**Background**

Shopping malls and event companies hire gold, mirror-faced lions for parades. They want a rideable parade lion robot: it moves through the crowd, its legs walk or seem to walk, its head turns, its eyes glow red, and one performer stands on its back. An operator walks beside it with a radio handset. She boards from the side, from the hirer's mobile steps (EN 131-7), whose platform is 1.8 m high.

**Goals**

- Carry one performer of 100 kg. The standing surface takes a proof load of 2 kN, and her waist restraint a forward pull of 3 kN (EN 280).
- Travel at 0.5 m/s or more, climb 1:12 ramps, and turn within an 11 m circle.
- Run two hours on a charge, at 24 V.
- Paws stride at least 400 mm; the head turns at least 10° each way.
- Look like faceted gold mirror from all sides; scuffs must be repairable.

**Constraints**

- Without the performer: at most 4.5 m long, 1.8 m wide, 3.1 m high and 550 kg.
- With her aboard, it must not tip sideways below 12°.
- Keep 50 mm for toes under any paw that moves without standing on the floor (ISO 13854). A paw that meets a person may press with 75 N at most.
- Spectators lean on it: 200 N at the crown, or sideways on a paw, must do no damage.
- The performer and people on both sides must each reach a stop. Loss of radio also stops it.
- Indoor use on smooth, dry floors.
- Twelve a year, made to order, at a middle price: money goes into the look, and hidden parts stay ordinary.
- The maker is a prop and metalwork firm. It can cut, form, machine, weld, mould, laminate, print, work wood and finish surfaces, and it buys from the usual drive, electrical and plating suppliers.

**Design reasoning**

**What 590 kg and a standing rider ask for**

I estimate 470 kg empty. Twenty kilograms over that, plus the rider, makes 590 kg, or 5.8 kN, with its centre of mass about 1.2 m up. A 1:12 ramp asks 480 N and rolling at 3% another 175 N. The other hard cases are the 3 kN pull at her waist, the sideways tilt, and a crowd within reach of swinging legs.

**Wheels carry, legs pretend**

True walking puts half the weight on each of two diagonal paws. At the end of a stride that is 2.9 kN × 0.26 m = 750 N m at each joint, under a rider standing at 1.8 m. Instead a narrow wheeled chassis carries everything, and the legs hang with their soles 110 mm above the floor.

Driven wheels on a 546 mm track fit between the fore and hind paws. With that track at both ends, the lion tips at atan(273/1,200) = 12.8°, which leaves nothing for the give of frame and tyres. So the steered wheels go far back, 2,380 mm behind the drive axle and 1,420 mm apart, under a gold board. The tipping line then passes 340 mm from the centre of mass: about 16°, less roughly one degree of give.

Two nose wheels hang 26 mm clear, 245 mm ahead of the drive axle, to catch a forward pitch. The foot of a 1:12 ramp needs 245/12 = 20 mm.

**Traction and steering**

A bought tug transaxle has an 800 W motor at 2,800 rpm, 64:1 gears, a differential and a spring-applied brake. On 260 mm tyres it gives 44 rpm, or 0.6 m/s, and 148 N m. The ramp needs 655 N × 0.13 m = 85 N m.

A 1,000 N self-locking screw actuator turns the left kingpin, and a tie rod turns the right one. The actuator gives about 168 N m straight ahead and 58 N m at its weakest lock. Each wheel stands right under its kingpin and carries about 0.5 kN, so I expect some 10 N m for both. Each kingpin runs in two 30204 taper roller bearings.

**One crankshaft for four legs**

Four leg motors would need synchronising. One 150 W worm gearmotor, a 1:1 chain and a crankshaft keep step by themselves. Cranks of 51 mm work 240 mm levers through rods of 837 mm between centres, and each leg swings from -13.6° to +12°. Front levers point down and rear ones up, so diagonal legs move together. The stride is 1,110 × (0.236 + 0.209) = 493 mm. The toes stay 57 mm up at the lowest point.

The motor gives 30 N m at 25 rpm and its sprocket slips at 15; walking should ask under 10. That slip cannot protect a foot, because cranks and rods lock at their dead centres. Each leg therefore has its own ball-detent limiter behind the linkage, set to 25 N m. That lies above the leg's own weight, some 21 N m, and below 75 × 0.37 = 28 N m, at which a forepaw's toes would press straight down with the full 75 N. With the weight helping, a paw presses fore and aft with 46/1.11 = 41 N. Straight down under a forepaw's toes it presses harder: 25/0.37 = 68 N with the leg upright, and more as it swings back, when the toes come to 0.13 m ahead of the shaft. A hind paw's toes hang only 0.18 m ahead of theirs, and pass right under it. A released leg lands on polyurethane buffers at 17.7°, and clicks back in by hand.

Leg shafts are 25 mm C45 in pillow blocks. A sideways 200 N on a paw bends one with 222 N m, or about 180 MPa at the keyseat of its end stop.

**A neck that lifts off**

The neck shaft is also 25 mm, in two pillow blocks. A push of 200 N at the crown, 975 mm above the upper one, gives 195 N m and 127 MPa, before the head's own overhang. A second 1,000 N actuator on a 120 mm lever pans the head 12° each way with over 100 N m.

**Frame, deck and waist pole**

At twelve a year, sawn box tube and laser-cut plate, welded in jigs, need no dies. Most of the chassis is 50 × 50 × 3 in S235, and most of the body frame 40 × 40 × 2. The rear axle's 1 kN bends each rail with about 570 N m behind the post braces, or 71 MPa. The body frame bolts onto four posts.

The deck is 5 mm aluminium, at 1,800 mm to suit the steps. The pole is 50 × 50 × 4 in S355: 3 kN × 0.915 m over 9,800 mm³ is 280 MPa, which S235 would not bear. A stub of the same tube takes the moment down to the frame.

**Gold that survives welding**

Mirror acrylic cracks when leaned on, and a moulded shell loses crisp edges. I take 0.8 mm mirror stainless 304, laser-cut into 259 facet shapes, all but the mane's hatch TIG-tacked edge to edge; a left facet is the right one turned over.

Ready-coated gold sheet fails here. Heat crosses 0.8 mm of stainless in 0.64/4 = 0.16 s, about the length of a tack, so every tack would scorch the face. So each of eight shells is welded bare, polished, then sprayed with transparent gold lacquer. Vacuum coating would be harder, but needs a chamber for a torso half 2.7 m long, and cannot be touched up on site.

Each eye is a red acrylic lens over a white printed cup with a lamp board behind it.

**Power, stops and cables**

Two 12 V 100 Ah lead batteries lie low behind the drive axle. Level rolling takes 175 N × 0.6 m/s = 105 W at the wheels. Allowing 300 W for everything, two hours use 600 of 2,400 Wh.

Three stop buttons, one on the pole 810 mm above the deck and one in each flank, lie in series with the main contactor's coil, which the radio's safety relay feeds. Opening it cuts all drives and sets the brake.

Heavy cables stay in the chassis. Motor and signal leads climb the left rear post through welded guides. The pole's stop lead runs inside its tube, and the eye lead crosses the neck near its axis with a slack loop and a plug.

**Building and reaching inside**

Chassis, traction, steering and batteries come first; then the body frame, leg drive, neck and harness. The tail, torso halves, deck, pole, legs and head follow. The deck lifts off once the pole and six screws are out, the belly has a screwed hatch, and two hatches in the mane reach the neck's screw.

**Check against the brief**

- 100 kg rider, 2 kN on the deck: met on paper; proof load to be tested. All on one bearer, midway between its posts, 2 kN × 1 m/4 over 4,800 mm³ is 104 of 235 MPa. Across the deck's 310 mm span, 2 kN × 0.31 m/4 on a strip as wide is 120 MPa, of 160 for 5052-H32.
- 3 kN at the waist: the pole holds at 280 of 355 MPa; the whole path is to be tested. A steady pull of about 1.1 kN would tip the lion over its nose wheels, so this is a strength figure for a short jerk. Whether such a jerk can tip it too has to be worked out before release.
- Speed: met, 0.6 m/s. Ramp: 85 of 148 N m, but met only with the legs parked. At the end of a backward swing a forepaw's toes are 57 mm up and 690 mm ahead of the drive axle, where a 1:12 slope has also risen 57 mm. The soles must go up 140 mm, which leaves 195 − 60 = 135 mm there, enough for a foot.
- Turning: met, about 9.7 m over the rear board's corner.
- 24 V: met. Two hours: met by estimate; to be tested.
- Stride: met, 493 mm, or 970 × 0.445 = 432 mm with the higher soles, though the lion will then seem to float more than walk. Head: met, 12° each way.
- Gold mirror: met on the eight shells, which are mirrored all round; chassis, rear board, deck and pole are only painted gold, and the buyer has yet to be asked if that will do. The lacquer can be resprayed, but is softer than plating; its grip on polished steel needs a cross-cut test.
- Size: met, 3.95 m long, 1.55 m wide and 2.75 m high at the pole.
- Mass: met by estimate, 470 to 490 kg; to be weighed.
- Sideways tilt: about 15° by estimate; to be tested.
- Toes: met on a level floor, 57 mm while walking, but missed otherwise: a released leg dips to 50, and just under it as the tyres give, and parked toes keep 110 − 929/12 = 33 mm at a ramp's foot. The higher soles make these about 195, 185 and 170 mm. They ask for shorter ankles and spars, and it has to be worked out how the ankles' facets then meet both kinds of leg.
- Paw force: missed. It is 41 N fore and aft, and 68 N straight down under a forepaw's toes with the leg upright, but 25/0.13 = 192 N there at the end of a backward swing, on a foot higher than the gap. Under a hind paw's toes it is 25/0.18 = 140 N with the leg upright, and where they pass right under the shaft no limiter eases the press, so another shape or place for the hind paws has to be worked out. The higher soles let a foot (120 mm in ISO 13854) pass below, on the level and at a ramp's foot, but not a knee or a hand higher than the gap. Limiters set to 75 × 0.13 = 10 N m would drop the leg's own 21 N m, so a spring or counterweight on each leg shaft, which takes that weight off the limiter, has to be worked out. The blow of a moving leg is to be tested; tests must also show that every press stays within 75 N and that the limiters still carry the leg.
- 200 N leans: met on paper for neck and leg shafts, at 127 and 180 MPa of the 305 at which normalised C45 yields; shells to be tested. The neck has 270 N m left for the head's overhang, which a 50 kg head would use up only with its centre 0.55 m ahead of the shaft.
- Stops: met on the level, three buttons and the radio relay; missed on a ramp if a driven wheel loses its grip, for the reason below.
- Price: not costed, so a middle price isn't shown; bought parts and working hours have to be added up first. Polishing and lacquering eight shells is the handwork I accept for the look.

Other trade-offs: one brake works both wheels through the differential, so a wheel without grip loses it for both. On a ramp the lion could then roll away, so each driven wheel needs its own spring-applied brake that holds 480 N × 0.13 m = 62 N m alone, at some cost in money and room. Only 33 mm lie between rail and tyre, so it has to be worked out where these brakes fit, and how hard the two together may stop the lion under a standing rider. There is no suspension, so a rear wheel may go light on a bad floor. The belly hatch is thin and will sag a little.

The model that follows still has the low soles, the single brake and hind toes that pass under their shafts, and nothing that balances the legs. I release no lion until all four are changed.

design.py (build123d, millimetres) builds the pieces and their assembly, and ends with product, the parts list, where each made piece names the folder of its shop programs. Part 1 of 4:

FILE: design.py
"""Gold mirror parade lion: a faceted stainless skin on a steel frame, carried by a powered chassis.

The lion faces -y, its left side is +x, and y = 0 is the drive axle. One crankshaft swings the four hanging legs,
two screw actuators steer the rear wheels and turn the head, and a performer stands on the back. She gets on and off
from the side, by mobile platform steps with handrails (EN 131-7, platform 1800 high), which are no part of the lion.
"""

import functools
import math
from collections import defaultdict

from build123d import *


# ---------------------------------------------------------------- axes
AXLE_Z, TYRE_D, TYRE_W, TRACK = 130, 260, 80, 546
NOSE_WHEEL_X, NOSE_WHEEL_Y, SMALL_D, SMALL_W = 168, -245, 120, 40
STEER_Y, KINGPIN_X = 2380, 710  # the steered wheels stand under the outrigger's corners, so the lion runs on two axles
TIE_ARM, RAM_ARM, STEER_LOCK = 120, 175, 35  # the lock is that of a wheel midway between the two
ARM_ANGLE = round(math.degrees(math.atan2(KINGPIN_X, STEER_Y)))  # Ackermann: both arms aim at the middle of the drive axle
TIE_LENGTH = 2 * (KINGPIN_X - TIE_ARM * math.sin(math.radians(ARM_ANGLE)))
INNER_LOCK = math.degrees(math.atan2(STEER_Y, STEER_Y / math.tan(math.radians(STEER_LOCK)) - KINGPIN_X))
PIVOT_Z, SHOULDER_Y, HIP_Y = 1220, -560, 1040
CRANK_Y = (SHOULDER_Y + HIP_Y) / 2
THROW, LEVER = 51, 240
ROD_LENGTH = math.sqrt((CRANK_Y - SHOULDER_Y) ** 2 + LEVER**2 + THROW**2)
CRANK_LEAN = math.degrees(math.atan2(LEVER, CRANK_Y - SHOULDER_Y))  # parked, the cranks stand square to the rods
SWING = [round(math.degrees(math.asin((ROD_LENGTH**2 - THROW**2 - reach**2) / (2 * LEVER * (CRANK_Y - SHOULDER_Y)))), 2)
         for reach in (ROD_LENGTH + THROW, ROD_LENGTH - THROW)]  # of each leg, between the crank's two dead centres
NECK_Y, NECK_LEVER, NECK_PAN = -450, 120, 12
NECK_POSE = 6
PAW_X, FORE_WRIST_Y, HIND_WRIST_Y = 375, -620, 1170
SOLE_Z = 110  # at full swing the toes stay 57 above the floor (ISO 13854 asks 50)

# ---------------------------------------------------------------- chassis
LOW, LOW_WALL, PLATE = 50, 3, 8  # box tube and plate
RAIL_X, RAIL_Z, RAIL_FROM, RAIL_TO = 175, 175, NOSE_WHEEL_Y - LOW / 2, 2445
RAIL_TOP, RAIL_UNDER = RAIL_Z + LOW / 2, RAIL_Z - LOW / 2
POST_YS, POST_TIE_ZS, BRACE_RISE, BRACE_MITRES = (-200, 800), (775, 915), 400, (-45, 45)
CROSS_YS = (400, 1250, 1850)
FLANGE_W, FLANGE_L, FLANGE_PITCH = 68, 150, 110
CHEEK_H, CHEEK_T, FORK_GAP, CROWN_W = 64, 5, 50, 70
CROWN_Z = SMALL_D / 2 + CHEEK_H
NOSE_WHEEL_Z = RAIL_UNDER - CHEEK_H  # 26 clear of the floor: they catch a pitch forward, and stay clear at the foot of a 1:12 ramp
COLLAR_H, BEARING_T, HOUSING_Z, HOUSING_H, HOUSING_D, HOUSING_PCD = 5, 15.25, 139, 64, 60, 82
CLAMP_PITCH, CRUSH_D, CRUSH_BORE, CRUSH_HOLE = 76, 16, 11, 16.2
BUSH_D, BUSH_L, BUSH_HOLE, BUSH_CHAMFER = 12, 12, 12.2, 1.5
GUIDE, GUIDE_L, FLAT_BAR = 30, 25, (120, 5, 20)
OUTRIGGER_W, OUTRIGGER_FROM, OUTRIGGER_T = 1520, 2090, 3
STEERING_PLATE, BEAM_END, OUTRIGGER_SCREW_XS = (200, 100), KINGPIN_X - 50, (-480, -160, 160, 480)
HOOD_W, HOOD_Z, HOOD_T, HOOD_GAP = 2 * RAIL_X - LOW, 280, 2, 3
TRAY_FROM, TRAY_TO, TRAY_W, TRAY_H, TRAY_T = 50, 760, 396, 260, 4
TRAY_Z = RAIL_TOP + TRAY_T
COVER_T, COVER_SCREW_YS = 1.5, (170, 640)
BATTERY, BATTERY_YS, BATTERY_PLAY = (330, 173, 212), (152, 328), 2
BAR_Y = sum(BATTERY_YS) / 2
RAIL_BOLT_YS = (-CLAMP_PITCH / 2, CLAMP_PITCH / 2, BAR_Y)

# ---------------------------------------------------------------- body frame
UP, UP_WALL = 40, 2
BLOCK_H, BLOCK_PITCH, BLOCK_FOOT = 36.5, 105, 15  # pillow block UCP205
FRAME_TOP = PIVOT_Z - BLOCK_H
FRAME_Z, FRAME_UNDER = FRAME_TOP - UP / 2, FRAME_TOP - UP
INNER_X, OUTER_X, BEAM_YS = BLOCK_PITCH / 2, 300, (-680, *POST_YS, 1200)
DECK_Z, DECK_W, DECK_FROM, DECK_TO, DECK_T, DECK_SCREW_YS = 1800, 460, 130, 830, 5, (170, 560, 740)
COAMING_T = 3
BEARER_TOP = DECK_Z - DECK_T - COAMING_T
REAR_TIE_Y = 890  # under the rump's rim
POLE_Y, POLE_H, POLE_WALL = 450, 950, 4  # 50 x 50 x 4 in S355 bears 3.7 kN at the belt; EN 280 asks 3 of a restraint's anchor
POLE_FLANGE, POLE_FLANGE_T, POLE_BOLT_PITCH, POLE_PLAY = 120, 12, 86, 0.2
POLE_SEAT_Z, STUB_CABLE_Z = DECK_Z - DECK_T - POLE_FLANGE_T, 1500
BACK_PLATE, BELT, BELT_T, BELT_PAD, BELT_PITCH = (140, 50), (300, 230, 70), 5, 12, 100
UPRIGHT_Y, UPRIGHT_TOP, NECK_BLOCK_ZS, NECK_LEVER_Z = NECK_Y + BLOCK_H + UP / 2, 1700, (1340, 1630), 1450
NECK_SHAFT_Z, HEAD_HUB_Z = 1310, 1850
TAIL_Y, TAIL_Z, TAIL_FLANGE_Y = 1600, 1585, BEAM_YS[-1] + UP / 2
STUB_Y = TAIL_FLANGE_Y + 2 * PLATE

# ---------------------------------------------------------------- leg drive
SHAFT_D, SHAFT_FIT = 25, 0.04  # the shafts are ground so much under size, to slide into H7 bores
KEY_W, KEY_H, SEAT_DEPTH, KEYWAY_TO = 8, 7, 4, 15.8  # DIN 6885 for a 25 shaft
SHORT_KEY, LONG_KEY, SET_SCREW = 20, 50, 10
ARM_X, ARM_T, ARM_BOSS, ARM_TIP = 76, 20, 26, 16
LEVER_T, LEVER_EYE, LEVER_ROOT = 10, 33, 20
LIMITER_PILOT, LIMITER_PCD, LIMITER_FLANGE, LIMITER_L, LIMITER_SCREW_Z, LIMITER_KEY_X = 40, 64, 84, 60, 50, 139
LEG_STOP_X, LEG_STOP_KEY_X, LEG_STOP_RISE = 340, 353, 5  # each leg's end stop, inside the torso; its two arms stand so many degrees above level
BUFFER_D, BUFFER_BORE, BUFFER_L = 30, 19, 30
BALL_W, ROD_END_L, SPACER = 16, 54, 5  # rod end M12, ISO 12240-4
ROD_STAND = {SHOULDER_Y: SPACER, HIP_Y: 2 * SPACER + BALL_W}  # from the crank's face to each rod's ball
ROD_D, ROD_WALL, ROD_SETBACK, ROD_THREAD = 18, 4, 36, 26
CHAIN_PITCH, TEETH, CHAIN_SPAN = 12.7, 20, 15  # ISO 606 08B, 50 links
PITCH_R = CHAIN_PITCH / 2 / math.sin(math.pi / TEETH)
MOTOR_Z, MOTOR_PLATE_W, MOTOR_PLATE_T = PIVOT_Z - CHAIN_SPAN * CHAIN_PITCH, 150, 5
MOTOR_FLANGE, MOTOR_FLANGE_T, MOTOR_PCD = 140, 16, 115  # the gearbox's output flange, IEC 60072 FT115
MOTOR_SCREWS = [(MOTOR_PCD / 2 * x, MOTOR_PCD / 2 * y) for x, y in ((1, 0), (0, 1), (-1, 0), (0, -1))]  # all clear of sprocket and chain
GUARD_W, GUARD_T, GUARD_TOP = 40, 3, 1280
MOTOR_X, BRACKET_HOLE_X = UP / 2 - INNER_X, 16
STEER_RAM, NECK_RAM = (450, 200), (250, 60)  # pin to pin at mid stroke, and stroke
TANG, SHOULDER_L = 11, 12
STEER_ANCHOR, LUG_L, LUG_T = (218, STEER_Y - 165), RAIL_X - UP / 2 - NECK_LEVER, 6

# ---------------------------------------------------------------- skin
SHEET, SEAM, FREE_EDGE = 0.8, 0.12, 0.25  # mirror sheet, root gap of a seam, set-back of a rim
FLANK_X, LEG_X, DOUBLER_T = 390, 420, 3
SKIN_SCREW_DY, SKIN_HOLE, SHAFT_HOLE, KEY_HOLE = 110, 11, 36, 22
HUB_D, HUB_L, HUB_SCREW_Z, CAP_T, SPAR, SPAR_WALL, SPAR_L = 50, 60, 50, 4, 30, 2, 1170
SPAR_SHIFT, NECK_SCREW_HOLE, HEAD_SPINE_WALL, HUB_CAP = -20, 18, 3, (60, 90)
HUB_X = LEG_X + SHEET / 2 + PLATE
LEG_SHAFT_L = 460
LEG_SHAFT_X = HUB_X + HUB_L - LEG_SHAFT_L
RIB_T, RIB_W, RIB_YS, COAMING_FROM, COAMING_TO = 2, 45, (180, 400, 690), 155, 238
FORMER_YS, HEAD_BEAM_L, HEAD_MAST_TOP = (-290, 90), 1390, 2545
HEAD_BEAM_Z = HEAD_HUB_Z + HUB_L + CAP_T + SPAR / 2
HATCH_W, HATCH_ZS, HATCH_SCREW_X = 420, (802, 938), 100
HATCH_FRAME_W, HATCH_SCREW_INSET = 24, 12  # the two hatches in the back of the mane
HATCH_FRAME_LAPS = {("a0", "c1"): 0.05, ("z1", "a0"): 0.3}  # at its two hollow folds a frame reaches on to its neighbour
LENS_T, CUP_MOUTH, CUP_FLOOR, CUP_DEPTH, CUP_WALL = 3, (73, 47), (50, 32), 45, 2
EYE, EYE_SHIFT, EYE_SLANT = (220, 116), (-14, 5), 8  # the almond, and how it lies on its socket

# ---------------------------------------------------------------- electrics
PANEL_HOLE, GROMMET_HOLE, PCB_T, STANDOFF_H, STANDOFF_HOLE = 22.3, 25, 1.6, 12, 4.2
TRAY_UNITS = {  # middle on the tray, and the pitch of its two M4 screws
    "Traction controller": (-125, 515, 156), "Contactor": (-25, 470, 70), "Fuse box": (110, 485, 104),
    "Radio receiver": (-140, 680, 100), "Tilt switch": (45, 470, 44)}
BOARD_AT, BOARD, BOARD_CORNER = (70, 620), (160, 100), 3
BOARD_HOLES = [(x, y) for x in (-75, 0, 75) for y in (-45, 45)]
STANDOFFS = [(BOARD_AT[0] + x, BOARD_AT[1] + y) for x, y in BOARD_HOLES]
LAMP_BOARD, LAMP_WINDOW, LAMP_PITCH, LAMP_PLUG_PITCH, LAMP_BOSS_H = (70, 30), (48, 26), 58, 12, 10
PANEL_Z, PANEL_XS = 390, {"Charge socket": 0, "Battery gauge": 90}
ISOLATOR_X, ISOLATOR, ISOLATOR_HOLE, ISOLATOR_PITCH, ISOLATOR_STUD = -90, (68, 68, 45), 26, 50, 20
ISOLATOR_STUDS = [(17, 17), (17, -17), (-17, 17), (-17, -17)]  # the main pole's two, then the control pole's
ANTENNA = (45, TRAY_TO + 45, 440)
WALL_GROMMETS, FLOOR_GROMMET = ((20, 290), (-20, 290)), (-60, 700)
RISER_X, UNDER_DECK_Z = RAIL_X - (LOW + GUIDE) / 2, BEARER_TOP - UP - GUIDE / 2
RISER = [(RISER_X, POST_YS[1], 620), (RISER_X, POST_YS[1] + (LOW + GUIDE) / 2, POST_TIE_ZS[1]), (RAIL_X + 60, POST_YS[1] + (UP + GUIDE) / 2, FRAME_Z),
         (RAIL_X + (UP + GUIDE) / 2, POST_YS[1], 1550)]  # the guides up the left rear post: on the post, its tie, the cross beam and the deck post
DECK_GUIDE_YS, RAIL_GUIDE_YS = (620, 290, -60), (1380, 1900)
STOP_GUIDE = (0, POLE_Y - (POLE_FLANGE + UP) / 2, UNDER_DECK_Z)
COUPLING = (88, UPRIGHT_Y, UPRIGHT_TOP + 3)
FLANK_STOP, POLE_STOP_Z = (130, 1400), 2610  # y and z of a marshal's stop on each flank; the performer's is 810 above the deck (IEC 60204-1: 600 to 1700)
STOP_BOX, STOP_BOX_PITCH = (68, 68, 50), 84
TERMINALS = {  # the control board's plugs
    "supply": (-58, -42), "leg motor": (-58, 42), "steering": (-22, 42), "neck": (20, 42), "eyes": (44, 42),
    "park switch": (58, 42), "radio": (14, -42), "traction": (34, -42), "tilt": (54, -42)}

# Corners of the facets, on the left side; a corner with a prime is its twin on the right.
HEAD_CORNERS = dict(
    a0=(0, 383, 2196), a1=(242, 164, 2423), a2=(312, 440, 2311), a3=(553, 252, 2261), a4=(476, 355, 1998), a5=(665, 276, 1985), a6=(633, 267, 1796),
    a7=(719, 183, 1615), c0=(0, 500, 1920), c1=(0, 309, 2486), c2=(0, -20, 2605), c3=(0, -270, 2570), c4=(0, -360, 2555), c5=(0, -440, 2440),
    c6=(0, -545, 2410), c7=(0, -605, 2280), c8=(0, -666, 2167), c9=(0, -890, 2000), c10=(0, -894, 1940), c11=(0, -858, 1866), c12=(0, -800, 1780),
    c13=(0, -824, 1704), c14=(0, -593, 1588), e1=(125, -578, 2140), e2=(185, -522, 2240), e3=(275, -465, 2255), e4=(330, -442, 2205),
    e5=(295, -479, 2125), e6=(215, -532, 2100), f1=(113, -53, 2604), f2=(170, -227, 2556), f3=(248, -352, 2498), f4=(70, -470, 2429),
    f5=(327, -316, 2448), f6=(146, -494, 2402), f7=(262, -476, 2359), f8=(107, -575, 2360), k1=(355, -426, 2291), k2=(428, -371, 2140),
    k3=(350, -502, 2065), k4=(285, -517, 1974), k5=(529, -315, 2010), k6=(501, -434, 1920), k7=(279, -508, 1855), k8=(405, -535, 1829),
    k9=(551, -333, 1771), k10=(438, -488, 1643), k11=(335, -541, 1500), m1=(166, -633, 2094), m2=(241, -663, 2008), m3=(219, -778, 1908),
    m4=(122, -870, 1900), m5=(185, -824, 1810), m6=(264, -594, 1734), m7=(90, -785, 1755), m8=(170, -768, 1685), m9=(270, -568, 1590),
    n1=(66, -621, 2148), n2=(94, -738, 2097), n3=(85, -870, 1995), n4=(156, -783, 2014), o1=(501, -78, 2347), o2=(586, 21, 2240),
    o3=(650, -120, 2195), o4=(681, -11, 2019), o5=(750, -110, 1925), o6=(774, -28, 1757), o7=(725, -189, 1677), o8=(676, -243, 1551),
    o9=(564, -408, 1494), p1=(422, -223, 2420), p2=(454, -236, 2219), p3=(542, -223, 2163), p4=(647, -245, 1915), p5=(590, -402, 1686),
    r1=(195, -190, 2600), r2=(310, -170, 2635), r3=(405, -210, 2630), r4=(480, -110, 2570), r5=(510, -160, 2505), r6=(316, -209, 2527),
    r7=(376, -12, 2488), z1=(277, 526, 1936), z2=(454, 417, 1761), z3=(581, 296, 1544), z4=(651, -31, 1503))
TORSO_CORNERS = dict(
    a0=(1, -260, 1860), a1=(220, -260, 1825), a2=(382, -294, 1636), a5=(215, -260, 790), a6=(1, -260, 780), b0=(1, 120, 1820), b1=(240, 120, 1810),
    b2=(415, 38, 1605), b3=(421, -11, 1295), b4=(384, 52, 985), b5=(215, 120, 845), c1=(240, 480, 1800), c2=(408, 441, 1561), c3=(416, 338, 1222),
    c4=(332, 503, 1004), c5=(215, 480, 895), d0=(1, 840, 1805), d1=(240, 840, 1800), d2=(401, 735, 1571), d5=(215, 860, 950), d6=(1, 860, 940),
    e0=(1, 1230, 1840), e1=(226, 1172, 1750), e5=(223, 1325, 926), e6=(1, 1319, 916), f1=(270, 1549, 1579), f2=(247, 1562, 1291),
    f4=(125, 1522, 1060), f5=(1, 1602, 1170), h0=(1, -945, 1506), h1=(1, -985, 1430), h2=(1, -900, 1265), h3=(1, -862, 1134), h4=(1, -814, 992),
    h5=(1, -716, 824), j1=(303, -908, 1443), j2=(345, -870, 1240), j3=(284, -830, 1078), j4=(187, -687, 830), j5=(211, -802, 985), n0=(1, -750, 1609),
    n1=(235, -640, 1603), p1=(390, 786, 1397), p2=(390, 824, 1103), p3=(390, 1259, 1074), p4=(390, 1301, 1453), p5=(390, 1050, 1520),
    q0=(545, -800, 1450), q1=(510, -830, 1325), q2=(445, -830, 1185), r0=(1, 1610, 1690), r1=(90, 1650, 1580), r2=(1, 1700, 1450),
    s1=(390, -739, 1422), s2=(390, -759, 1082), s3=(390, -343, 1070), s4=(390, -297, 1399), s5=(390, -544, 1492))
FORELEG_CORNERS = dict(
    a1=(435, -725, 530), a2=(498, -592, 530), a3=(435, -466, 530), a4=(315, -466, 530), a5=(252, -592, 530), a6=(315, -725, 530), b1=(487, -719, 769),
    b2=(553, -560, 724), b3=(472, -373, 758), b4=(290, -387, 724), b5=(239, -594, 726), b6=(342, -748, 690), c1=(476, -720, 920), c2=(570, -584, 887),
    c3=(532, -348, 953), c4=(358, -370, 892), c5=(289, -684, 845), d2=(565, -691, 1360), d3=(575, -419, 1341), p1=(420, -712, 1036),
    p2=(420, -353, 1005), p3=(420, -330, 1406), p5=(420, -686, 1425))
HIND_LEG_CORNERS = dict(
    a1=(435, 1065, 530), a2=(498, 1198, 530), a3=(435, 1324, 530), a4=(315, 1324, 530), a5=(252, 1198, 530), a6=(315, 1065, 530), c1=(499, 793, 893),
    c2=(609, 1026, 892), c3=(483, 1264, 792), c4=(289, 1263, 796), c5=(328, 808, 873), d2=(567, 821, 1371), d3=(575, 1320, 1300), p1=(420, 790, 1020),
    p2=(420, 1399, 1000), p3=(420, 1380, 1440), p4=(420, 1060, 1560), p5=(420, 808, 1436))
PAW_CORNERS = dict(
    a1=(60, -105, 530), a2=(123, 28, 530), a3=(60, 154, 530), g0=(0, -256, SOLE_Z), g1=(76, -248, SOLE_Z), g2=(150, -200, SOLE_Z),
    g3=(90, 80, SOLE_Z), i1=(70, -195, 230), i2=(155, -75, 200), i3=(95, 95, 170), k0=(0, -256, 185), k1=(76, -248, 185), k2=(150, -200, 185),
    t1=(22, -309, 158), t2=(60, -305, 158), t3=(112, -282, 158), t4=(149, -258, 158), u1=(22, -309, SOLE_Z), u2=(60, -305, SOLE_Z),
    u3=(112, -282, SOLE_Z), u4=(149, -258, SOLE_Z), w1=(48, -115, 270), w2=(93, -20, 270), w3=(48, 70, 270))
TAIL_CORNERS = dict(
    a0=(0, 1600, 1660), a1=(0, 1903, 1556), a2=(0, 2115, 1121), a3=(0, 2282, 1032), a4=(0, 2400, 1171), b0=(70, 1600, 1585), b1=(75, 1835, 1499),
    b2=(67, 2069, 1040), b3=(53, 2283, 948), b4=(131, 2507, 1087), c0=(0, 1600, 1510), c1=(0, 1788, 1437), c2=(0, 2014, 1009), c3=(0, 2309, 897),
    c4=(0, 2585, 964), t=(0, 2610, 1215))

# The facets, in the order of their numbers, each by its corners, anticlockwise from outside.
HEAD_FACETS = {
    "Face": """c3 f1 c2, c3 f2 f1, c4 f2 c3, c5 f2 c4, f2 c5 f4 f3, f4 f6 f3, f6 f5 f3, f6 f8 f7 f5, c6 f4 c5, c6 f6 f4, f8 f6 c6, c7 f8 c6, e2 f8 c7,
        e2 e3 f7 f8, e1 e2 c7, e3 k1 f7, e3 e4 k1, f7 k1 f5, e6 e5 e4 e3 e2 e1, n1 e1 c7, c8 n1 c7, n1 c8 n2 m1, c9 n2 c8, c9 n3 n2,
        c10 n3 c9, n3 n4 n2, m1 e1 n1, m1 n2 n4 m2, m3 m2 n4, m4 m3 n4, m4 n4 n3, c10 m4 n3, c11 m5 m4 c10, m5 m3 m4, c11 c12 m7 m5,
        m5 m6 m3, m7 m6 m5, c13 m7 c12, c13 m8 m7, m8 m6 m7, m8 m9 m6, c14 m9 m8 c13, m1 e6 e1, k3 e5 e6, k4 k3 e6, m1 k4 e6, m2 k4 m1,
        k2 e4 e5, k3 k2 e5, k2 k1 e4, k4 k7 k6 k3, m2 k7 k4, k7 m2 m3 m6""",
    "Mane": """m6 k8 k7, k7 k8 k6, k10 k9 k8, k10 k8 m6 m9, k11 k10 m9, k1 p1 f5, k2 p2 k1, p1 k1 p2 o1, p2 p3 o1, p3 o2 o1, p3 o3 o2, k2 p3 p2,
        k2 k3 k5 p3, o4 o3 p3, p4 o4 p3, k5 p4 p3, p4 o5 o4, p4 o6 o5, k5 k3 k6 p4, k6 k8 k9 p4, o7 o6 p4, k9 o7 p4, p5 o7 k9, k10 p5 k9,
        o8 o7 p5 o9, k10 k11 o9 p5, f1 c1 c2, a1 c1 f1, a1 f1 r7 a3, a3 r7 o1 o2, a5 a3 o2 o4, o3 o4 o2, o5 a5 o4, o6 a5 o5, a6 a5 o6,
        a7 a6 o6, a7 o6 o7 z4, o8 z4 o7, o9 z4 o8, a1 a3 a2 c1, a5 a4 a3, a6 a4 a5, z1 c0 a0, a0 c1 a2 z1, a2 a3 a4 z1, a4 a6 z2 z1,
        a6 a7 z3 z2, z4 z3 a7""",
    "Ear": """f2 r1 f1, f3 r1 f2, r6 r2 r1, f3 r6 r1, r6 r3 r2, p1 r3 r6, f5 p1 r6 f3, p1 r5 r3, r5 r4 r3, p1 o1 r5, r1 r7 f1, r2 r7 r1, r4 r7 r2,
        r3 r4 r2, r5 r7 r4, o1 r7 r5"""}
TORSO_FACETS = {
    "Chest": """h1 j1 h0, h2 j1 h1, h2 j2 j1, h3 j2 h2, h3 j3 j2, h3 h4 j5 j3, j4 j5 h4, h5 j4 h4, j2 q1 j1, j2 q2 q1, j3 q2 j2, q1 q0 j1, q0 s1 j1,
        q1 s1 q0, q2 s1 q1, s2 s1 q2, j3 s2 q2, j5 j4 s2 j3, j1 n1 n0 h0, n1 j1 s1 s5, a2 a1 n1 s5, s4 a2 s5, s2 s3 s4 s5 s1, j4 s3 s2,
        a6 a5 j4 h5""",
    "Flank": """a1 b0 a0, b1 b0 a1, a1 a2 b2 b1, b2 a2 s4 b3, s3 b3 s4, b3 s3 b4 c3, a5 b4 s3 j4, b4 a5 b5 c4, b2 c1 b1, c2 c1 b2, b3 c3 c2 b2, c4 c3 b4,
        c5 c4 b5, c1 c2 d2 d1, d2 c2 p1 p5, c3 p2 p1 c2, c4 p2 c3, c4 c5 d5 p2""",
    "Rump": """d1 e0 d0, e1 e0 d1, d2 p5 e1 d1, p2 p3 p4 p5 p1, d5 e5 p3 p2, d6 e6 e5 d5, e0 e1 f1 r0, e1 p5 p4 f1, f2 f1 p4 p3, f4 f2 p3 e5, e6 f4 e5,
        f5 f4 e6, f1 r1 r0, f2 r2 r1 f1, f2 f4 f5 r2"""}
FORELEG_FACETS = """a1 a2 b2 b1, a3 b3 b2 a2, a3 a4 b4 b3, a4 a5 b4, a5 b5 b4, a5 a6 b6, b5 a5 b6 c5, a6 a1 b6, a1 b1 b6, b1 b2 c2, b1 c2 c1, b2 b3 c3,
    c2 b2 c3 d3, b3 b4 c4, b4 b5 c4, c4 b5 c5 p2, b6 b1 c5, c1 p1 c5 b1, c1 c2 d2, c2 d3 d2, c3 p3 d3, c3 p2 p3, c3 b3 c4 p2, c5 p1 p2,
    d2 p5 p1 c1, d3 p3 p5 d2, p1 p5 p3 p2"""
HIND_LEG_FACETS = """a1 a2 c2 c1, a2 a3 c3 c2, a3 a4 c4 c3, a4 a5 c4, a5 c5 c4, a5 a6 c5, a6 a1 c1 c5, c1 c2 d2, c2 d3 d2, c2 c3 d3, d3 p2 p3, c3 p2 d3,
    c3 c4 p2, c4 c5 p1 p2, c5 c1 p1, d2 p5 p1 c1, d2 p4 p5, d2 d3 p4, d3 p3 p4, p1 p5 p4 p3 p2"""
PAW_FACETS = """w1' i1' i1 w1, i2 w2 w1, i1 i2 w1, i3 w3 w2, i2 i3 w2, i3 i3' w3' w3, i1' k0 i1, k0 k1 i1, k1 k2 i1, k2 i2 i1, t1 t2 k1 k0, t3 t4 k2 k1,
    g0 u1 t1 k0, u1 u2 t2 t1, u2 g1 k1 t2, g1 u3 t3 k1, u3 u4 t4 t3, u4 g2 k2 t4, k2 g2 i2, g2 g3 i2, g3 i3 i2, g3 g3' i3' i3,
    u1' u2' g1' u3' u4' g2' g3' g3 g2 u4 u3 g1 u2 u1 g0, a1 a1' w1' w1, a1 w1 w2 a2, a2 w2 w3 a3, a3' a3 w3 w3'"""
TAIL_FACETS = """a1 a0 b0 b1, b0 c0 c1 b1, a1 b1 b2 a2, b2 b1 c1 c2, a3 a2 b2 b3, b2 c2 c3 b3, a3 b3 b4 a4, b4 b3 c3 c4, b4 t a4, c4 t b4, b0' c0 b0 a0"""

X, Y, Z = Vector(1, 0, 0), Vector(0, 1, 0), Vector(0, 0, 1)
SIDES = {"left": 1, "right": -1}
BASE = (Align.CENTER, Align.CENTER, Align.MIN)
HANG = (Align.CENTER, Align.CENTER, Align.MAX)


def site(origin, z=Z, x=None):
    """The place whose z axis, and if given x axis, point these ways."""
    return Plane(origin=origin, z_dir=z, x_dir=x).location


def ring(points):
    """Each point with the next, all round."""
    return list(zip(points, [*points[1:], points[0]]))


def flipped(point, side):
    return Vector(point.X * side, point.Y, point.Z)


# ================================================================ the faceted skins
class Skin:
    """A shell of flat facets that meet corner to corner on their middle planes."""

    def __init__(self, corners, groups, symmetric):
        self.corners, self.symmetric, self.rim = corners, symmetric, {}
        self.facets = {f"{group} facet {k}": tuple(text.split()) for group, rows in groups.items() for k, text in enumerate(rows.split(","), 1)}
        self.owner = {edge: (name, side) for name in self.facets for side in self.sides(name) for edge in ring(self.loop(name, side))}

    def point(self, corner):
        return flipped(Vector(self.corners[corner.rstrip("'")]), -1 if corner.endswith("'") else 1)

    def loop(self, name, side=1):
        twin = lambda c: c[:-1] if c.endswith("'") else c + "'" * bool(self.corners[c][0])
        return self.facets[name] if side > 0 else tuple(map(twin, reversed(self.facets[name])))

    def sides(self, name):
        """A facet has a twin, unless it lies across the middle."""
        return (1, -1) if self.symmetric and set(self.loop(name, -1)) != set(self.loop(name)) else (1,)

    @functools.cache
    def plane(self, name):
        points = [self.point(c) for c in self.facets[name]]
        normal = sum((a.cross(b) for a, b in ring(points)), Vector())
        return Plane(origin=sum(points, Vector()) / len(points), x_dir=(points[1] - points[0]).cross(normal).cross(-normal), z_dir=normal)

    def normal(self, name, side=1):
        return flipped(self.plane(name).z_dir, side)

    def place(self, name, side=1):
        """The twin is the same blank turned over."""
        plane = self.plane(name)
        return site(flipped(plane.origin, side), self.normal(name, side) * side, flipped(plane.x_dir, side))

    def fold(self, a, b):
        return self.normal(*self.owner[a, b]).get_angle(self.normal(*self.owner[b, a]))

    def way_in(self, name):
        """Along its normal, or down the middle of a narrow groove."""
        plane = self.plane(name)
        beside = [self.owner[b, a] for a, b in ring(self.facets[name]) if (b, a) in self.owner and self.fold(a, b) > 90]
        return sum((self.normal(other, side) for other, side in beside if plane.to_local_coords(flipped(self.plane(other).origin, side)).Z > 0), plane.z_dir)

    def stand_on(self, other, shift):
        """The edges that are welded on the other skin's rim take what that rim's own set-back leaves of the seam's."""
        seams = {(tuple(other.point(b) + shift), tuple(other.point(a) + shift)): other.normal(*owner) for (a, b), owner in other.owner.items()}
        for (a, b), owner in self.owner.items():
            if beyond := seams.get((tuple(self.point(a)), tuple(self.point(b)))):
                self.rim[a, b] = SHEET / 2 * math.tan(math.radians(beyond.get_angle(self.normal(*owner)))) + SEAM - FREE_EDGE

    def outline(self, name, laps=()):
        """The blank: each edge is set back until it just clears its neighbour. laps: edges that reach so far past the seam instead."""
        plane, loop, points = self.plane(name), self.facets[name], []

        def back(a, b):
            if (a, b) in laps:
                return -laps[a, b]
            return SHEET / 2 * math.tan(math.radians(self.fold(a, b)) / 2) + SEAM / 2 if (b, a) in self.owner else self.rim.get((a, b), FREE_EDGE)

        for (a, b), (_, c) in ring(ring(loop)):
            u, v = ((self.point(k) - self.point(b)).normalized() for k in (a, c))
            corner = plane.to_local_coords(self.point(b) + (u * back(b, c) + v * back(a, b)) / v.cross(u).dot(plane.z_dir))
            points.append((corner.X, corner.Y))
        return points

    def pierce(self, name, y, z):
        """Where a line along x passes through the facet, on its blank."""
        plane = self.plane(name)
        spot = plane.to_local_coords(Vector((plane.origin - Vector(0, y, z)).dot(plane.z_dir) / plane.z_dir.X, y, z))
        return spot.X, spot.Y

    def named(self, corners):
        return next(name for name, loop in self.facets.items() if set(loop) == set(corners.split()))

    def section(self, y):
        """The left facets that the plane at y crosses, from the top down, each with the two ends of its cut."""
        cuts = {}
        for name, loop in self.facets.items():
            ends = {}
            for a, b in ring(loop):
                p, q = self.point(a), self.point(b)
                if (p.Y - y) * (q.Y - y) < 0:
                    ends[q.Y > y] = ((a, b), p + (q - p) * ((y - p.Y) / (q.Y - p.Y)))
            if ends:
                cuts[ends[False][0]] = (name, ends[False][1], ends[True][1], ends[True][0][::-1])
        edge = max((e for e in cuts if e not in {c[3] for c in cuts.values()}), key=lambda e: cuts[e][1].Z)
        chain = []
        while edge in cuts:
            *cut, edge = cuts[edge]
            chain.append(cut)
        return chain


HEAD = Skin(HEAD_CORNERS, HEAD_FACETS, True)
TORSO = Skin(TORSO_CORNERS, TORSO_FACETS, False)
FORELEG = Skin(FORELEG_CORNERS, {"Foreleg": FORELEG_FACETS}, False)
HIND_LEG = Skin(HIND_LEG_CORNERS, {"Hind leg": HIND_LEG_FACETS}, False)
PAW = Skin(PAW_CORNERS, {"Paw": PAW_FACETS}, True)
TAIL = Skin(TAIL_CORNERS, {"Tail": TAIL_FACETS}, True)
FORELEG.stand_on(PAW, Vector(PAW_X, FORE_WRIST_Y, 0))
HIND_LEG.stand_on(PAW, Vector(PAW_X, HIND_WRIST_Y, 0))
SKIN_OF = {name: skin for skin in (HEAD, TORSO, FORELEG, HIND_LEG, PAW, TAIL) for name in skin.facets}
EYE_SOCKET, SOLE, TAIL_ROOT = HEAD.named("e1 e2 e3 e4 e5 e6"), max(PAW.facets, key=lambda name: len(PAW.facets[name])), TAIL.named("a0 b0 c0 b0'")
TORSO_SEATS = {TORSO.named("s1 s2 s3 s4 s5"): SHOULDER_Y, TORSO.named("p1 p2 p3 p4 p5"): HIP_Y}
LEG_SEATS = {FORELEG: FORELEG.named("p1 p2 p3 p5"), HIND_LEG: HIND_LEG.named("p1 p2 p3 p4 p5")}
MANE_HATCH, STOP_FACET = HEAD.named("a0 c1 a2 z1"), TORSO.named("b2 b3 c2 c3")
FACET_HOLES = {  # y, z and diameter: stop buttons, shafts, skin screws, and the way for the key to each leg's screw
    STOP_FACET: [(*FLANK_STOP, PANEL_HOLE)],
    **{name: [(y, PIVOT_Z, SHAFT_HOLE), (y - SKIN_SCREW_DY, FRAME_Z, SKIN_HOLE), (y + SKIN_SCREW_DY, FRAME_Z, SKIN_HOLE)] for name, y in TORSO_SEATS.items()},
    **{name: [(y, PIVOT_Z, d)] for leg, y in ((FORELEG, SHOULDER_Y), (HIND_LEG, HIP_Y)) for name, d in ((LEG_SEATS[leg], SHAFT_HOLE), (leg.named("c2 d2 d3"), KEY_HOLE))}}


def eye_spot():
    """The middle of the eye on its socket's blank, turned along the eye's length."""
    plane = HEAD.plane(EYE_SOCKET)
    inner, outer = (plane.to_local_coords(HEAD.point(c)) for c in ("e1", "e4"))
    middle = plane.to_local_coords(sum((HEAD.point(c) for c in HEAD.facets[EYE_SOCKET]), Vector()) / 6)
    return site(middle, Z, outer - inner) * Pos(*EYE_SHIFT) * Rot(0, 0, EYE_SLANT)


def inset(points, by):
    """The corners of a convex outline, with each edge moved inward."""
    moved = []
    for (a, b), (_, c) in ring(ring([Vector(point) for point in points])):
        u, v = (a - b).normalized(), (c - b).normalized()
        corner = b + (u + v) * (by / u.cross(v).length)
        moved.append((corner.X, corner.Y))
    return moved


def hatch_screws():
    """At each corner of a mane hatch, and in the middle of each side."""
    spots = inset(HEAD.outline(MANE_HATCH), HATCH_SCREW_INSET)
    return spots + [((a[0] + b[0]) / 2, (a[1] + b[1]) / 2) for a, b in ring(spots)]


def make_facet(name):
    """One facet of gold mirror stainless. The tail's root, inside the rump, is a plain plate that carries the whole tail."""
    skin = SKIN_OF[name]
    with BuildPart() as facet:
        with BuildSketch():
            Polygon(*skin.outline(name), align=None)
            for y, z, d in FACET_HOLES.get(name, []):
                with Locations(skin.pierce(name, y, z)):
                    Circle(d / 2, mode=Mode.SUBTRACT)
            if name == EYE_SOCKET:
                with Locations(eye_spot()):
                    SlotOverall(2 * CUP_MOUTH[0] + 2, 2 * CUP_MOUTH[1] + 2, mode=Mode.SUBTRACT)
            if name == MANE_HATCH:
                with Locations(*hatch_screws()):
                    Circle(1.7, mode=Mode.SUBTRACT)
        extrude(amount=SHEET / 2, both=True)
        if name == TAIL_ROOT:
            extrude(facet.faces().sort_by(Axis.Z)[-1], PLATE - SHEET)
    return facet.part


def make_hatch_frame():
    """Lies behind a mane hatch, tapped M3. Through the two openings the head is slung, steered onto its shaft, screwed down and plugged in."""
    outline = HEAD.outline(MANE_HATCH, HATCH_FRAME_LAPS)
    with BuildPart() as frame:
        with BuildSketch() as sketch:
            Polygon(*inset(outline, HATCH_FRAME_W), align=None)
            opening = fillet(sketch.vertices(), 15)
            Polygon(*outline, align=None, mode=Mode.REPLACE)
            add(opening, mode=Mode.SUBTRACT)
            with Locations(*hatch_screws()):
                Circle(1.5, mode=Mode.SUBTRACT)
        extrude(amount=RIB_T / 2, both=True)
    return frame.part


def former_edges(skin, y, middle_z):
    """A former's edge against the skin, notched at each seam to clear its weld, and its free inner edge."""
    flat = lambda p: Vector(p.X, p.Z)
    inward = lambda p, by: p + (Vector(0, middle_z) - p).normalized() * by
    chain = [(skin.normal(name), flat(p), flat(q)) for name, p, q in skin.section(y)]
    outer, inner = [inward(chain[0][1], 6)], [inward(chain[0][1], RIB_W)]
    for normal, p, q in chain:
        along, out = (q - p).normalized(), flat(normal)
        back = out.normalized() * ((SHEET / 2 + RIB_T / 2 * abs(normal.Y) + 0.02) / out.length)
        if (q - p).length > 40:
            outer += [p + along * 10 - back, q - along * 10 - back]
            inner.append(inward(q, RIB_W))
        outer.append(inward(q, 6))
    return [(p.X, p.Y) for p in outer], [(p.X, p.Y) for p in inner]


def make_rib(number):
    """Half a torso rib; its top carries the coaming."""
    outer, inner = former_edges(TORSO, RIB_YS[number - 1], PIVOT_Z + 80)
    heel = RAIL_X + UP / 2 + 5
    with BuildPart() as rib:
        with BuildSketch():
            Polygon(*inner[1:], *reversed(outer), (heel, DECK_Z), (heel, BEARER_TOP - RIB_W), align=None)
            split(bisect_by=Plane((0, BEARER_TOP, 0), z_dir=-Y))
        extrude(amount=RIB_T / 2, both=True)
    return rib.part


def make_head_former(number):
    """Half an arch inside the mane."""
    outer, inner = former_edges(HEAD, FORMER_YS[number - 1], HEAD_BEAM_Z)
    with BuildPart() as former:
        with BuildSketch():
            Polygon(*inner, *reversed(outer), align=None)
        extrude(amount=RIB_T / 2, both=True)
    return former.part


def make_eye_lens():
    """An almond of red opal acrylic, glued on its socket."""
    with BuildPart() as lens:
        with BuildSketch():
            with BuildLine():
                for side in (-1, 1):
                    ThreePointArc((-EYE[0] / 2, 0), (0, side * EYE[1] / 2), (EYE[0] / 2, 0))
            make_face()
            fillet(vertices(), 10)
        extrude(amount=LENS_T / 2, both=True)
    return lens.part


def make_lamp_cup():
    """A white reflector behind the lens, with a window in its floor; the lamp board is screwed on from behind."""
    with BuildPart() as cup:
        for inset, low, mode in ((0, 0, Mode.ADD), (CUP_WALL + 1, CUP_WALL, Mode.SUBTRACT)):
            for (a, b), z in ((CUP_FLOOR, low), (CUP_MOUTH, CUP_DEPTH)):
                with BuildSketch(Plane.XY.offset(z)):
                    SlotOverall(2 * (a - inset), 2 * (b - inset))
            loft(mode=mode)
        with GridLocations(LAMP_PITCH, 0, 2, 1):
            Cylinder(4, LAMP_BOSS_H, align=BASE)
            Cylinder(1.15, LAMP_BOSS_H, align=BASE, mode=Mode.SUBTRACT)
        with BuildSketch():
            RectangleRounded(*LAMP_WINDOW, 1)
        extrude(amount=CUP_WALL, mode=Mode.SUBTRACT)
    return cup.part


# ================================================================ sawn tubes
def box_tube(size, wall, length, down=(), across=(), bushes=(), mitres=(0, 0), tapped=(), grommets=()):
    """Square tube along x from 0. down and across: (x, diameter) of holes through both walls, along z and along y.
    In the +y wall only, bushes, tapped and grommets: x of holes for a thread bush or a box's cable entry, for an M4 thread, and for a grommet."""
    over = size if any(mitres) else 0
    with BuildPart() as tube:
        with BuildSketch(Plane.YZ.offset(-over)):
            RectangleRounded(size, size, 1.5 * wall)
            RectangleRounded(size - 2 * wall, size - 2 * wall, 0.5 * wall, mode=Mode.SUBTRACT)
        extrude(amount=length + 2 * over)
        if over:
            for x, way, angle in ((0, 1, mitres[0]), (length, -1, mitres[1])):
                split(bisect_by=Plane((x, 0, 0), z_dir=Vector(1, -math.tan(math.radians(angle)), 0) * way))
        for holes, axis in ((down, Z), (across, Y)):
            for x, d in holes:
                with Locations(site((x, 0, 0), axis)):
                    Cylinder(d / 2, size, mode=Mode.SUBTRACT)
        for xs, d in ((bushes, BUSH_HOLE), (tapped, 4), (grommets, GROMMET_HOLE)):
            for x in xs:
                with Locations(site((x, 0, 0), Y)):
                    Cylinder(d / 2, size, align=BASE, mode=Mode.SUBTRACT)
    return tube.part


def block_holes(start, *ys):
    return [(y + side * BLOCK_PITCH / 2 - start, CRUSH_HOLE) for y in ys for side in (-1, 1)]


def vent(length):
    return [(length / 2, 4.5)]


def make_chassis_rail():
    return box_tube(LOW, LOW_WALL, RAIL_TO - RAIL_FROM, [(y - RAIL_FROM, CRUSH_HOLE) for y in RAIL_BOLT_YS], bushes=[y - RAIL_FROM for y in COVER_SCREW_YS])


def make_rear_beam():
    """The rear axle: it lies across the rails, bears on a steering plate at each end, and carries the outrigger's board."""
    return box_tube(LOW, LOW_WALL, 2 * BEAM_END, bushes=[BEAM_END + x for x in OUTRIGGER_SCREW_XS])


def make_cross_tube():
    """Between the posts its two holes take the hatch's bushes; between the rails they face down and drain it."""
    return box_tube(LOW, LOW_WALL, 2 * RAIL_X - LOW, bushes=[RAIL_X - LOW / 2 + side * HATCH_SCREW_X for side in (-1, 1)])


def make_post():
    return box_tube(LOW, LOW_WALL, FRAME_UNDER - 2 * PLATE - RAIL_TOP)


def make_post_brace():
    return box_tube(UP, UP_WALL, BRACE_RISE * math.sqrt(2), vent(BRACE_RISE), mitres=BRACE_MITRES)


def make_outer_rail():
    start = BEAM_YS[0] - UP / 2
    return box_tube(UP, UP_WALL, BEAM_YS[-1] + UP / 2 - start, block_holes(start, SHOULDER_Y, HIP_Y))


def make_cross_beam():
    return box_tube(UP, UP_WALL, 2 * OUTER_X - UP, vent(2 * OUTER_X - UP))


def make_spine_tube(bay):
    """One of the two middle rails, in the shoulder, crank or hip bay (1, 2, 3)."""
    start = BEAM_YS[bay - 1] + UP / 2
    return box_tube(UP, UP_WALL, BEAM_YS[bay] - UP / 2 - start, block_holes(start, (SHOULDER_Y, CRANK_Y, HIP_Y)[bay - 1]))


def make_deck_post():
    """Four carry the deck, and a fifth the tail."""
    return box_tube(UP, UP_WALL, BEARER_TOP - UP - FRAME_TOP, vent(200))


def make_deck_bearer():
    start = POST_YS[0] - UP / 2
    return box_tube(UP, LOW_WALL, REAR_TIE_Y + UP / 2 - start, bushes=[y - start for y in DECK_SCREW_YS])


def make_deck_tie():
    return box_tube(UP, UP_WALL, 2 * RAIL_X - UP, vent(100))


def make_neck_upright():
    return box_tube(UP, UP_WALL, UPRIGHT_TOP - FRAME_TOP, [(z - FRAME_TOP, CRUSH_HOLE) for z in NECK_BLOCK_ZS])


def make_neck_tie():
    return box_tube(UP, UP_WALL, POST_YS[0] - UPRIGHT_Y - UP, vent(150))


def make_pole_stub():
    """Carries the pole's moment from the deck down to the spine."""
    foot = FRAME_TOP + PLATE
    return box_tube(LOW, POLE_WALL, DECK_Z - DECK_T - foot, grommets=[STUB_CABLE_Z - foot])


def make_brace_pole():
    """The stop box is screwed to its right side, and the cable runs inside."""
    stop = POLE_STOP_Z - DECK_Z
    return box_tube(LOW, POLE_WALL, POLE_H, bushes=[stop], tapped=[stop + side * STOP_BOX_PITCH / 2 for side in (-1, 1)])


def make_tail_stub():
    return box_tube(UP, UP_WALL, TAIL_Y + SHEET / 2 - PLATE - STUB_Y)


def make_spar():
    """Stands in each leg, and lies across the front of the head."""
    return box_tube(SPAR, SPAR_WALL, SPAR_L)


def make_head_spine():
    """The head of the neck's screw passes through it."""
    start = FORMER_YS[0] + RIB_T / 2 + SPAR
    return box_tube(SPAR, HEAD_SPINE_WALL, FORMER_YS[1] - RIB_T / 2 - SPAR - start, [(-start, NECK_SCREW_HOLE)])


def make_head_beam():
    return box_tube(SPAR, SPAR_WALL, HEAD_BEAM_L)


def make_head_mast():
    return box_tube(SPAR, SPAR_WALL, HEAD_MAST_TOP - HEAD_BEAM_Z - SPAR / 2)


def make_cable_guide():
    """A short length of tube, deburred, through which the cables run."""
    return box_tube(GUIDE, 2, GUIDE_L)


def crush_tube(length):
    """Welded through a box tube, so that a bolt cannot draw its walls in."""
    with BuildPart() as tube:
        with BuildSketch():
            Circle(CRUSH_D / 2)
            Circle(CRUSH_BORE / 2, mode=Mode.SUBTRACT)
        extrude(amount=length / 2, both=True)
    return tube.part


def make_rail_sleeve():
    return crush_tube(LOW)


def make_frame_sleeve():
    return crush_tube(UP)


def rod_tube(centres):
    """Thick tube along z, tapped M12 at both ends for the rod ends."""
    length = round(centres - 2 * ROD_SETBACK, 1)
    with BuildPart() as rod:
        with BuildSketch():
            Circle(ROD_D / 2)
            Circle(ROD_D / 2 - ROD_WALL, mode=Mode.SUBTRACT)
        extrude(amount=length)
        with Locations(site((0, 0, 0)), site((0, 0, length), -Z)):
            Cylinder(6, ROD_THREAD, align=BASE, mode=Mode.SUBTRACT)
    return rod.part


def make_leg_rod():
    return rod_tube(ROD_LENGTH)


def make_tie_rod():
    return rod_tube(TIE_LENGTH)


# ================================================================ plates
def plate(width, length, thickness, holes=(), corner=5):
    """A plate about its middle, standing on z = 0. holes: (x, y, diameter)."""
    with BuildPart() as part:
        with BuildSketch():
            RectangleRounded(width, length, corner)
            for x, y, d in holes:
                with Locations((x, y)):
                    Circle(d / 2, mode=Mode.SUBTRACT)
        extrude(amount=thickness)
    return part.part

def bolt_circle(pcd, x=0, y=0):
    return [(x + a * pcd / 8**0.5, y + b * pcd / 8**0.5) for a in (-1, 1) for b in (-1, 1)]


def corners(width, length, x=0, y=0):
    return [(x + a * width / 2, y + b * length / 2) for a in (-1, 1) for b in (-1, 1)]


def make_tube_cap():
    return plate(LOW - 2, LOW - 2, 3, corner=4)


def make_post_flange():
    return plate(FLANGE_W, FLANGE_L, PLATE, [(0, -FLANGE_PITCH / 2, 12), (0, 0, 9), (0, FLANGE_PITCH / 2, 12)])


def pole_flange(hole):
    """The tube passes through it and is welded on both faces: a 6 fillet, and on the deck's side a groove weld dressed flush."""
    with BuildPart() as flange:
        with BuildSketch():
            RectangleRounded(POLE_FLANGE, POLE_FLANGE, 8)
            RectangleRounded(LOW + POLE_PLAY, LOW + POLE_PLAY, 1.5 * POLE_WALL + POLE_PLAY / 2, mode=Mode.SUBTRACT)
            with GridLocations(POLE_BOLT_PITCH, POLE_BOLT_PITCH, 2, 2):
                Circle(hole / 2, mode=Mode.SUBTRACT)
        extrude(amount=POLE_FLANGE_T)
    return flange.part


def make_pole_foot():
    return pole_flange(11)


def make_pole_seat():
    """Lies under the deck, tapped M10."""
    return pole_flange(10)


def make_steering_plate():
    """The kingpin stands at its +x end."""
    x = (STEERING_PLATE[0] - STEERING_PLATE[1]) / 2
    return plate(*STEERING_PLATE, PLATE, [(x, 0, HOUSING_D + 0.5), *((a, b, 9) for a, b in bolt_circle(HOUSING_PCD, x))])


def make_axle_strap():
    return plate(40, CLAMP_PITCH + 34, PLATE, [(0, side * CLAMP_PITCH / 2, 11) for side in (-1, 1)])


def make_battery_bar():
    return plate(2 * RAIL_X + 30, 50, 5, [(side * RAIL_X, 0, 11) for side in (-1, 1)])


def make_flat_bar():
    """Fences the batteries in, and narrows the slots at the belly's ends so that no hand gets through."""
    with BuildPart() as bar:
        Box(*FLAT_BAR, align=(Align.CENTER, Align.MIN, Align.MIN))
    return bar.part


def make_back_plate():
    return plate(*BACK_PLATE, PLATE, [(side * BELT_PITCH / 2, 0, 6.6) for side in (-1, 1)], 10)


def make_sensor_bracket():
    """Carries the park switch, the neck's coupling or the antenna."""
    return plate(58, 36, 3, [(BRACKET_HOLE_X, 0, 12.5)])


def make_torso_doubler():
    drop = (FRAME_Z - PIVOT_Z) / 2
    return plate(2 * SKIN_SCREW_DY + 50, 150, DOUBLER_T, [(0, -drop, SHAFT_HOLE), (-SKIN_SCREW_DY, drop, SKIN_HOLE), (SKIN_SCREW_DY, drop, SKIN_HOLE)], 20)


def make_leg_doubler():
    return plate(260, 200, PLATE, [(-30, 0, SHAFT_HOLE)], 25)


def make_coaming():
    middle = (COAMING_FROM + COAMING_TO) / 2
    return plate(COAMING_TO - COAMING_FROM, DECK_TO - DECK_FROM, COAMING_T, [(RAIL_X - middle, y - (DECK_FROM + DECK_TO) / 2, 9) for y in DECK_SCREW_YS])


def make_hub_cap():
    """Welded on a hub with a 3 fillet all round. On the head's, the spine is welded along both sides."""
    return plate(*HUB_CAP, CAP_T, [(0, 0, 11)])


def make_deck():
    """Aluminium plate for the performer; it lifts off as the service hatch."""
    middle = (DECK_FROM + DECK_TO) / 2
    with BuildPart() as deck:
        with BuildSketch():
            RectangleRounded(DECK_W, DECK_TO - DECK_FROM, 15)
            with Locations(*((side * RAIL_X, y - middle) for side in (-1, 1) for y in DECK_SCREW_YS)):
                Circle(4, mode=Mode.SUBTRACT)
            with Locations((0, POLE_Y - middle)):
                RectangleRounded(LOW - POLE_WALL, LOW - POLE_WALL, POLE_WALL, mode=Mode.SUBTRACT)  # wider than the pole's bore, clear of its cable
                with GridLocations(POLE_BOLT_PITCH, POLE_BOLT_PITCH, 2, 2):
                    Circle(6, mode=Mode.SUBTRACT)
        extrude(amount=DECK_T)
    return deck.part


def make_motor_plate():
    """Hangs from the spine; its slots tension the chain, and a key reaches all four screws with the chain on."""
    with BuildPart() as bracket:
        with BuildSketch():
            with Locations((0, -MOTOR_PLATE_W / 2)):
                RectangleRounded(MOTOR_PLATE_W, FRAME_TOP - 6 - MOTOR_Z + MOTOR_PLATE_W / 2, 5, align=(Align.CENTER, Align.MIN))
            SlotCenterToCenter(8, 24, rotation=90, mode=Mode.SUBTRACT)
            with Locations(*MOTOR_SCREWS):
                SlotCenterToCenter(8, 9, rotation=90, mode=Mode.SUBTRACT)
        extrude(amount=MOTOR_PLATE_T)
    return bracket.part


def taper(root_r, tip_r, length):
    """The straight flanks between a round root at the origin and a round tip on the x axis."""
    sine = (root_r - tip_r) / length
    cosine = math.sqrt(1 - sine**2)
    return [(root_r * sine, -root_r * cosine), (length + tip_r * sine, -tip_r * cosine), (length + tip_r * sine, tip_r * cosine), (root_r * sine, root_r * cosine)]


def make_fork_cheek():
    with BuildPart() as cheek:
        with BuildSketch():
            Circle(18)
            Polygon(*taper(18, 24, 50)[:2], (CHEEK_H, -LOW / 2), (CHEEK_H, LOW / 2), *taper(18, 24, 50)[2:], align=None)
            Circle(6.25, mode=Mode.SUBTRACT)
        extrude(amount=CHEEK_T / 2, both=True)
    return cheek.part


def make_knuckle_plate():
    """The left fork's crown, whose arm takes the tie rod and, in an M10 thread, the actuator; the right one is the same turned over."""
    way = -90 - ARM_ANGLE
    with BuildPart() as crown:
        with BuildSketch():
            RectangleRounded(CROWN_W, CROWN_W, 5)
            with PolarLocations(RAM_ARM / 2, 1, way):
                SlotCenterToCenter(RAM_ARM, 2 * ARM_TIP)
            for arm, hole in ((TIE_ARM, 12.5), (RAM_ARM, 10)):
                with PolarLocations(arm, 1, way):
                    Circle(hole / 2, mode=Mode.SUBTRACT)
            Circle(10.1, mode=Mode.SUBTRACT)
        extrude(amount=PLATE)
    return crown.part


def make_actuator_lug():
    """An actuator's anchor, tapped M10 for its shoulder screw."""
    with BuildPart() as part:
        with BuildSketch():
            Circle(ARM_TIP)
            Rectangle(LUG_L, 2 * ARM_TIP, align=(Align.MIN, Align.CENTER))
            Circle(5, mode=Mode.SUBTRACT)
        extrude(amount=LUG_T)
    return part.part


def keyed_bore(length, bore=SHAFT_D, width=KEY_W, to=KEYWAY_TO):
    """Cuts a bore along z with its keyway toward +x."""
    with BuildPart() as cutter:
        Cylinder(bore / 2, length, align=BASE)
        Box(to, width, length, align=(Align.MIN, Align.CENTER, Align.MIN))
    return cutter.part


def make_crank():
    """Points to -x; it has a set screw over its key, and M12 for its pin."""
    with BuildPart() as part:
        with BuildSketch():
            Circle(ARM_BOSS)
            Polygon(*((-x, -y) for x, y in taper(ARM_BOSS, ARM_TIP, THROW)), align=None)
            with Locations((-THROW, 0)):
                Circle(ARM_TIP)
                Circle(6, mode=Mode.SUBTRACT)
        extrude(amount=ARM_T)
        add(keyed_bore(ARM_T), mode=Mode.SUBTRACT)
        with Locations(site((0, 0, ARM_T / 2), X)):
            Cylinder(4, ARM_BOSS, align=BASE, mode=Mode.SUBTRACT)
    return part.part


def lever(length, hole, eye, bore, screws=()):
    """Points to -x."""
    with BuildPart() as part:
        with BuildSketch() as outline:
            Circle(eye)
            Polygon(*((-x, -y) for x, y in taper(LEVER_ROOT, ARM_TIP, length)), align=None)
            fillet(outline.vertices().filter_by_position(Axis.X, -eye, -LEVER_ROOT), 20)
            Circle(bore / 2 + 0.1, mode=Mode.SUBTRACT)
            with Locations((-length, 0)):
                Circle(ARM_TIP)
                Circle(hole / 2, mode=Mode.SUBTRACT)
            for spot in screws:
                with Locations(spot):
                    Circle(3.3, mode=Mode.SUBTRACT)
        extrude(amount=LEVER_T)
    return part.part


def make_leg_lever():
    """Sits on the pilot of its leg's limiter, and is screwed to the flange."""
    return lever(LEVER, 12.5, LIMITER_FLANGE / 2, LIMITER_PILOT, bolt_circle(LIMITER_PCD))


def make_neck_lever():
    """Welded round a hub. One turns the neck, and a pair are the arms of each leg's end stop."""
    return lever(NECK_LEVER, 10, LEVER_EYE, HUB_D)
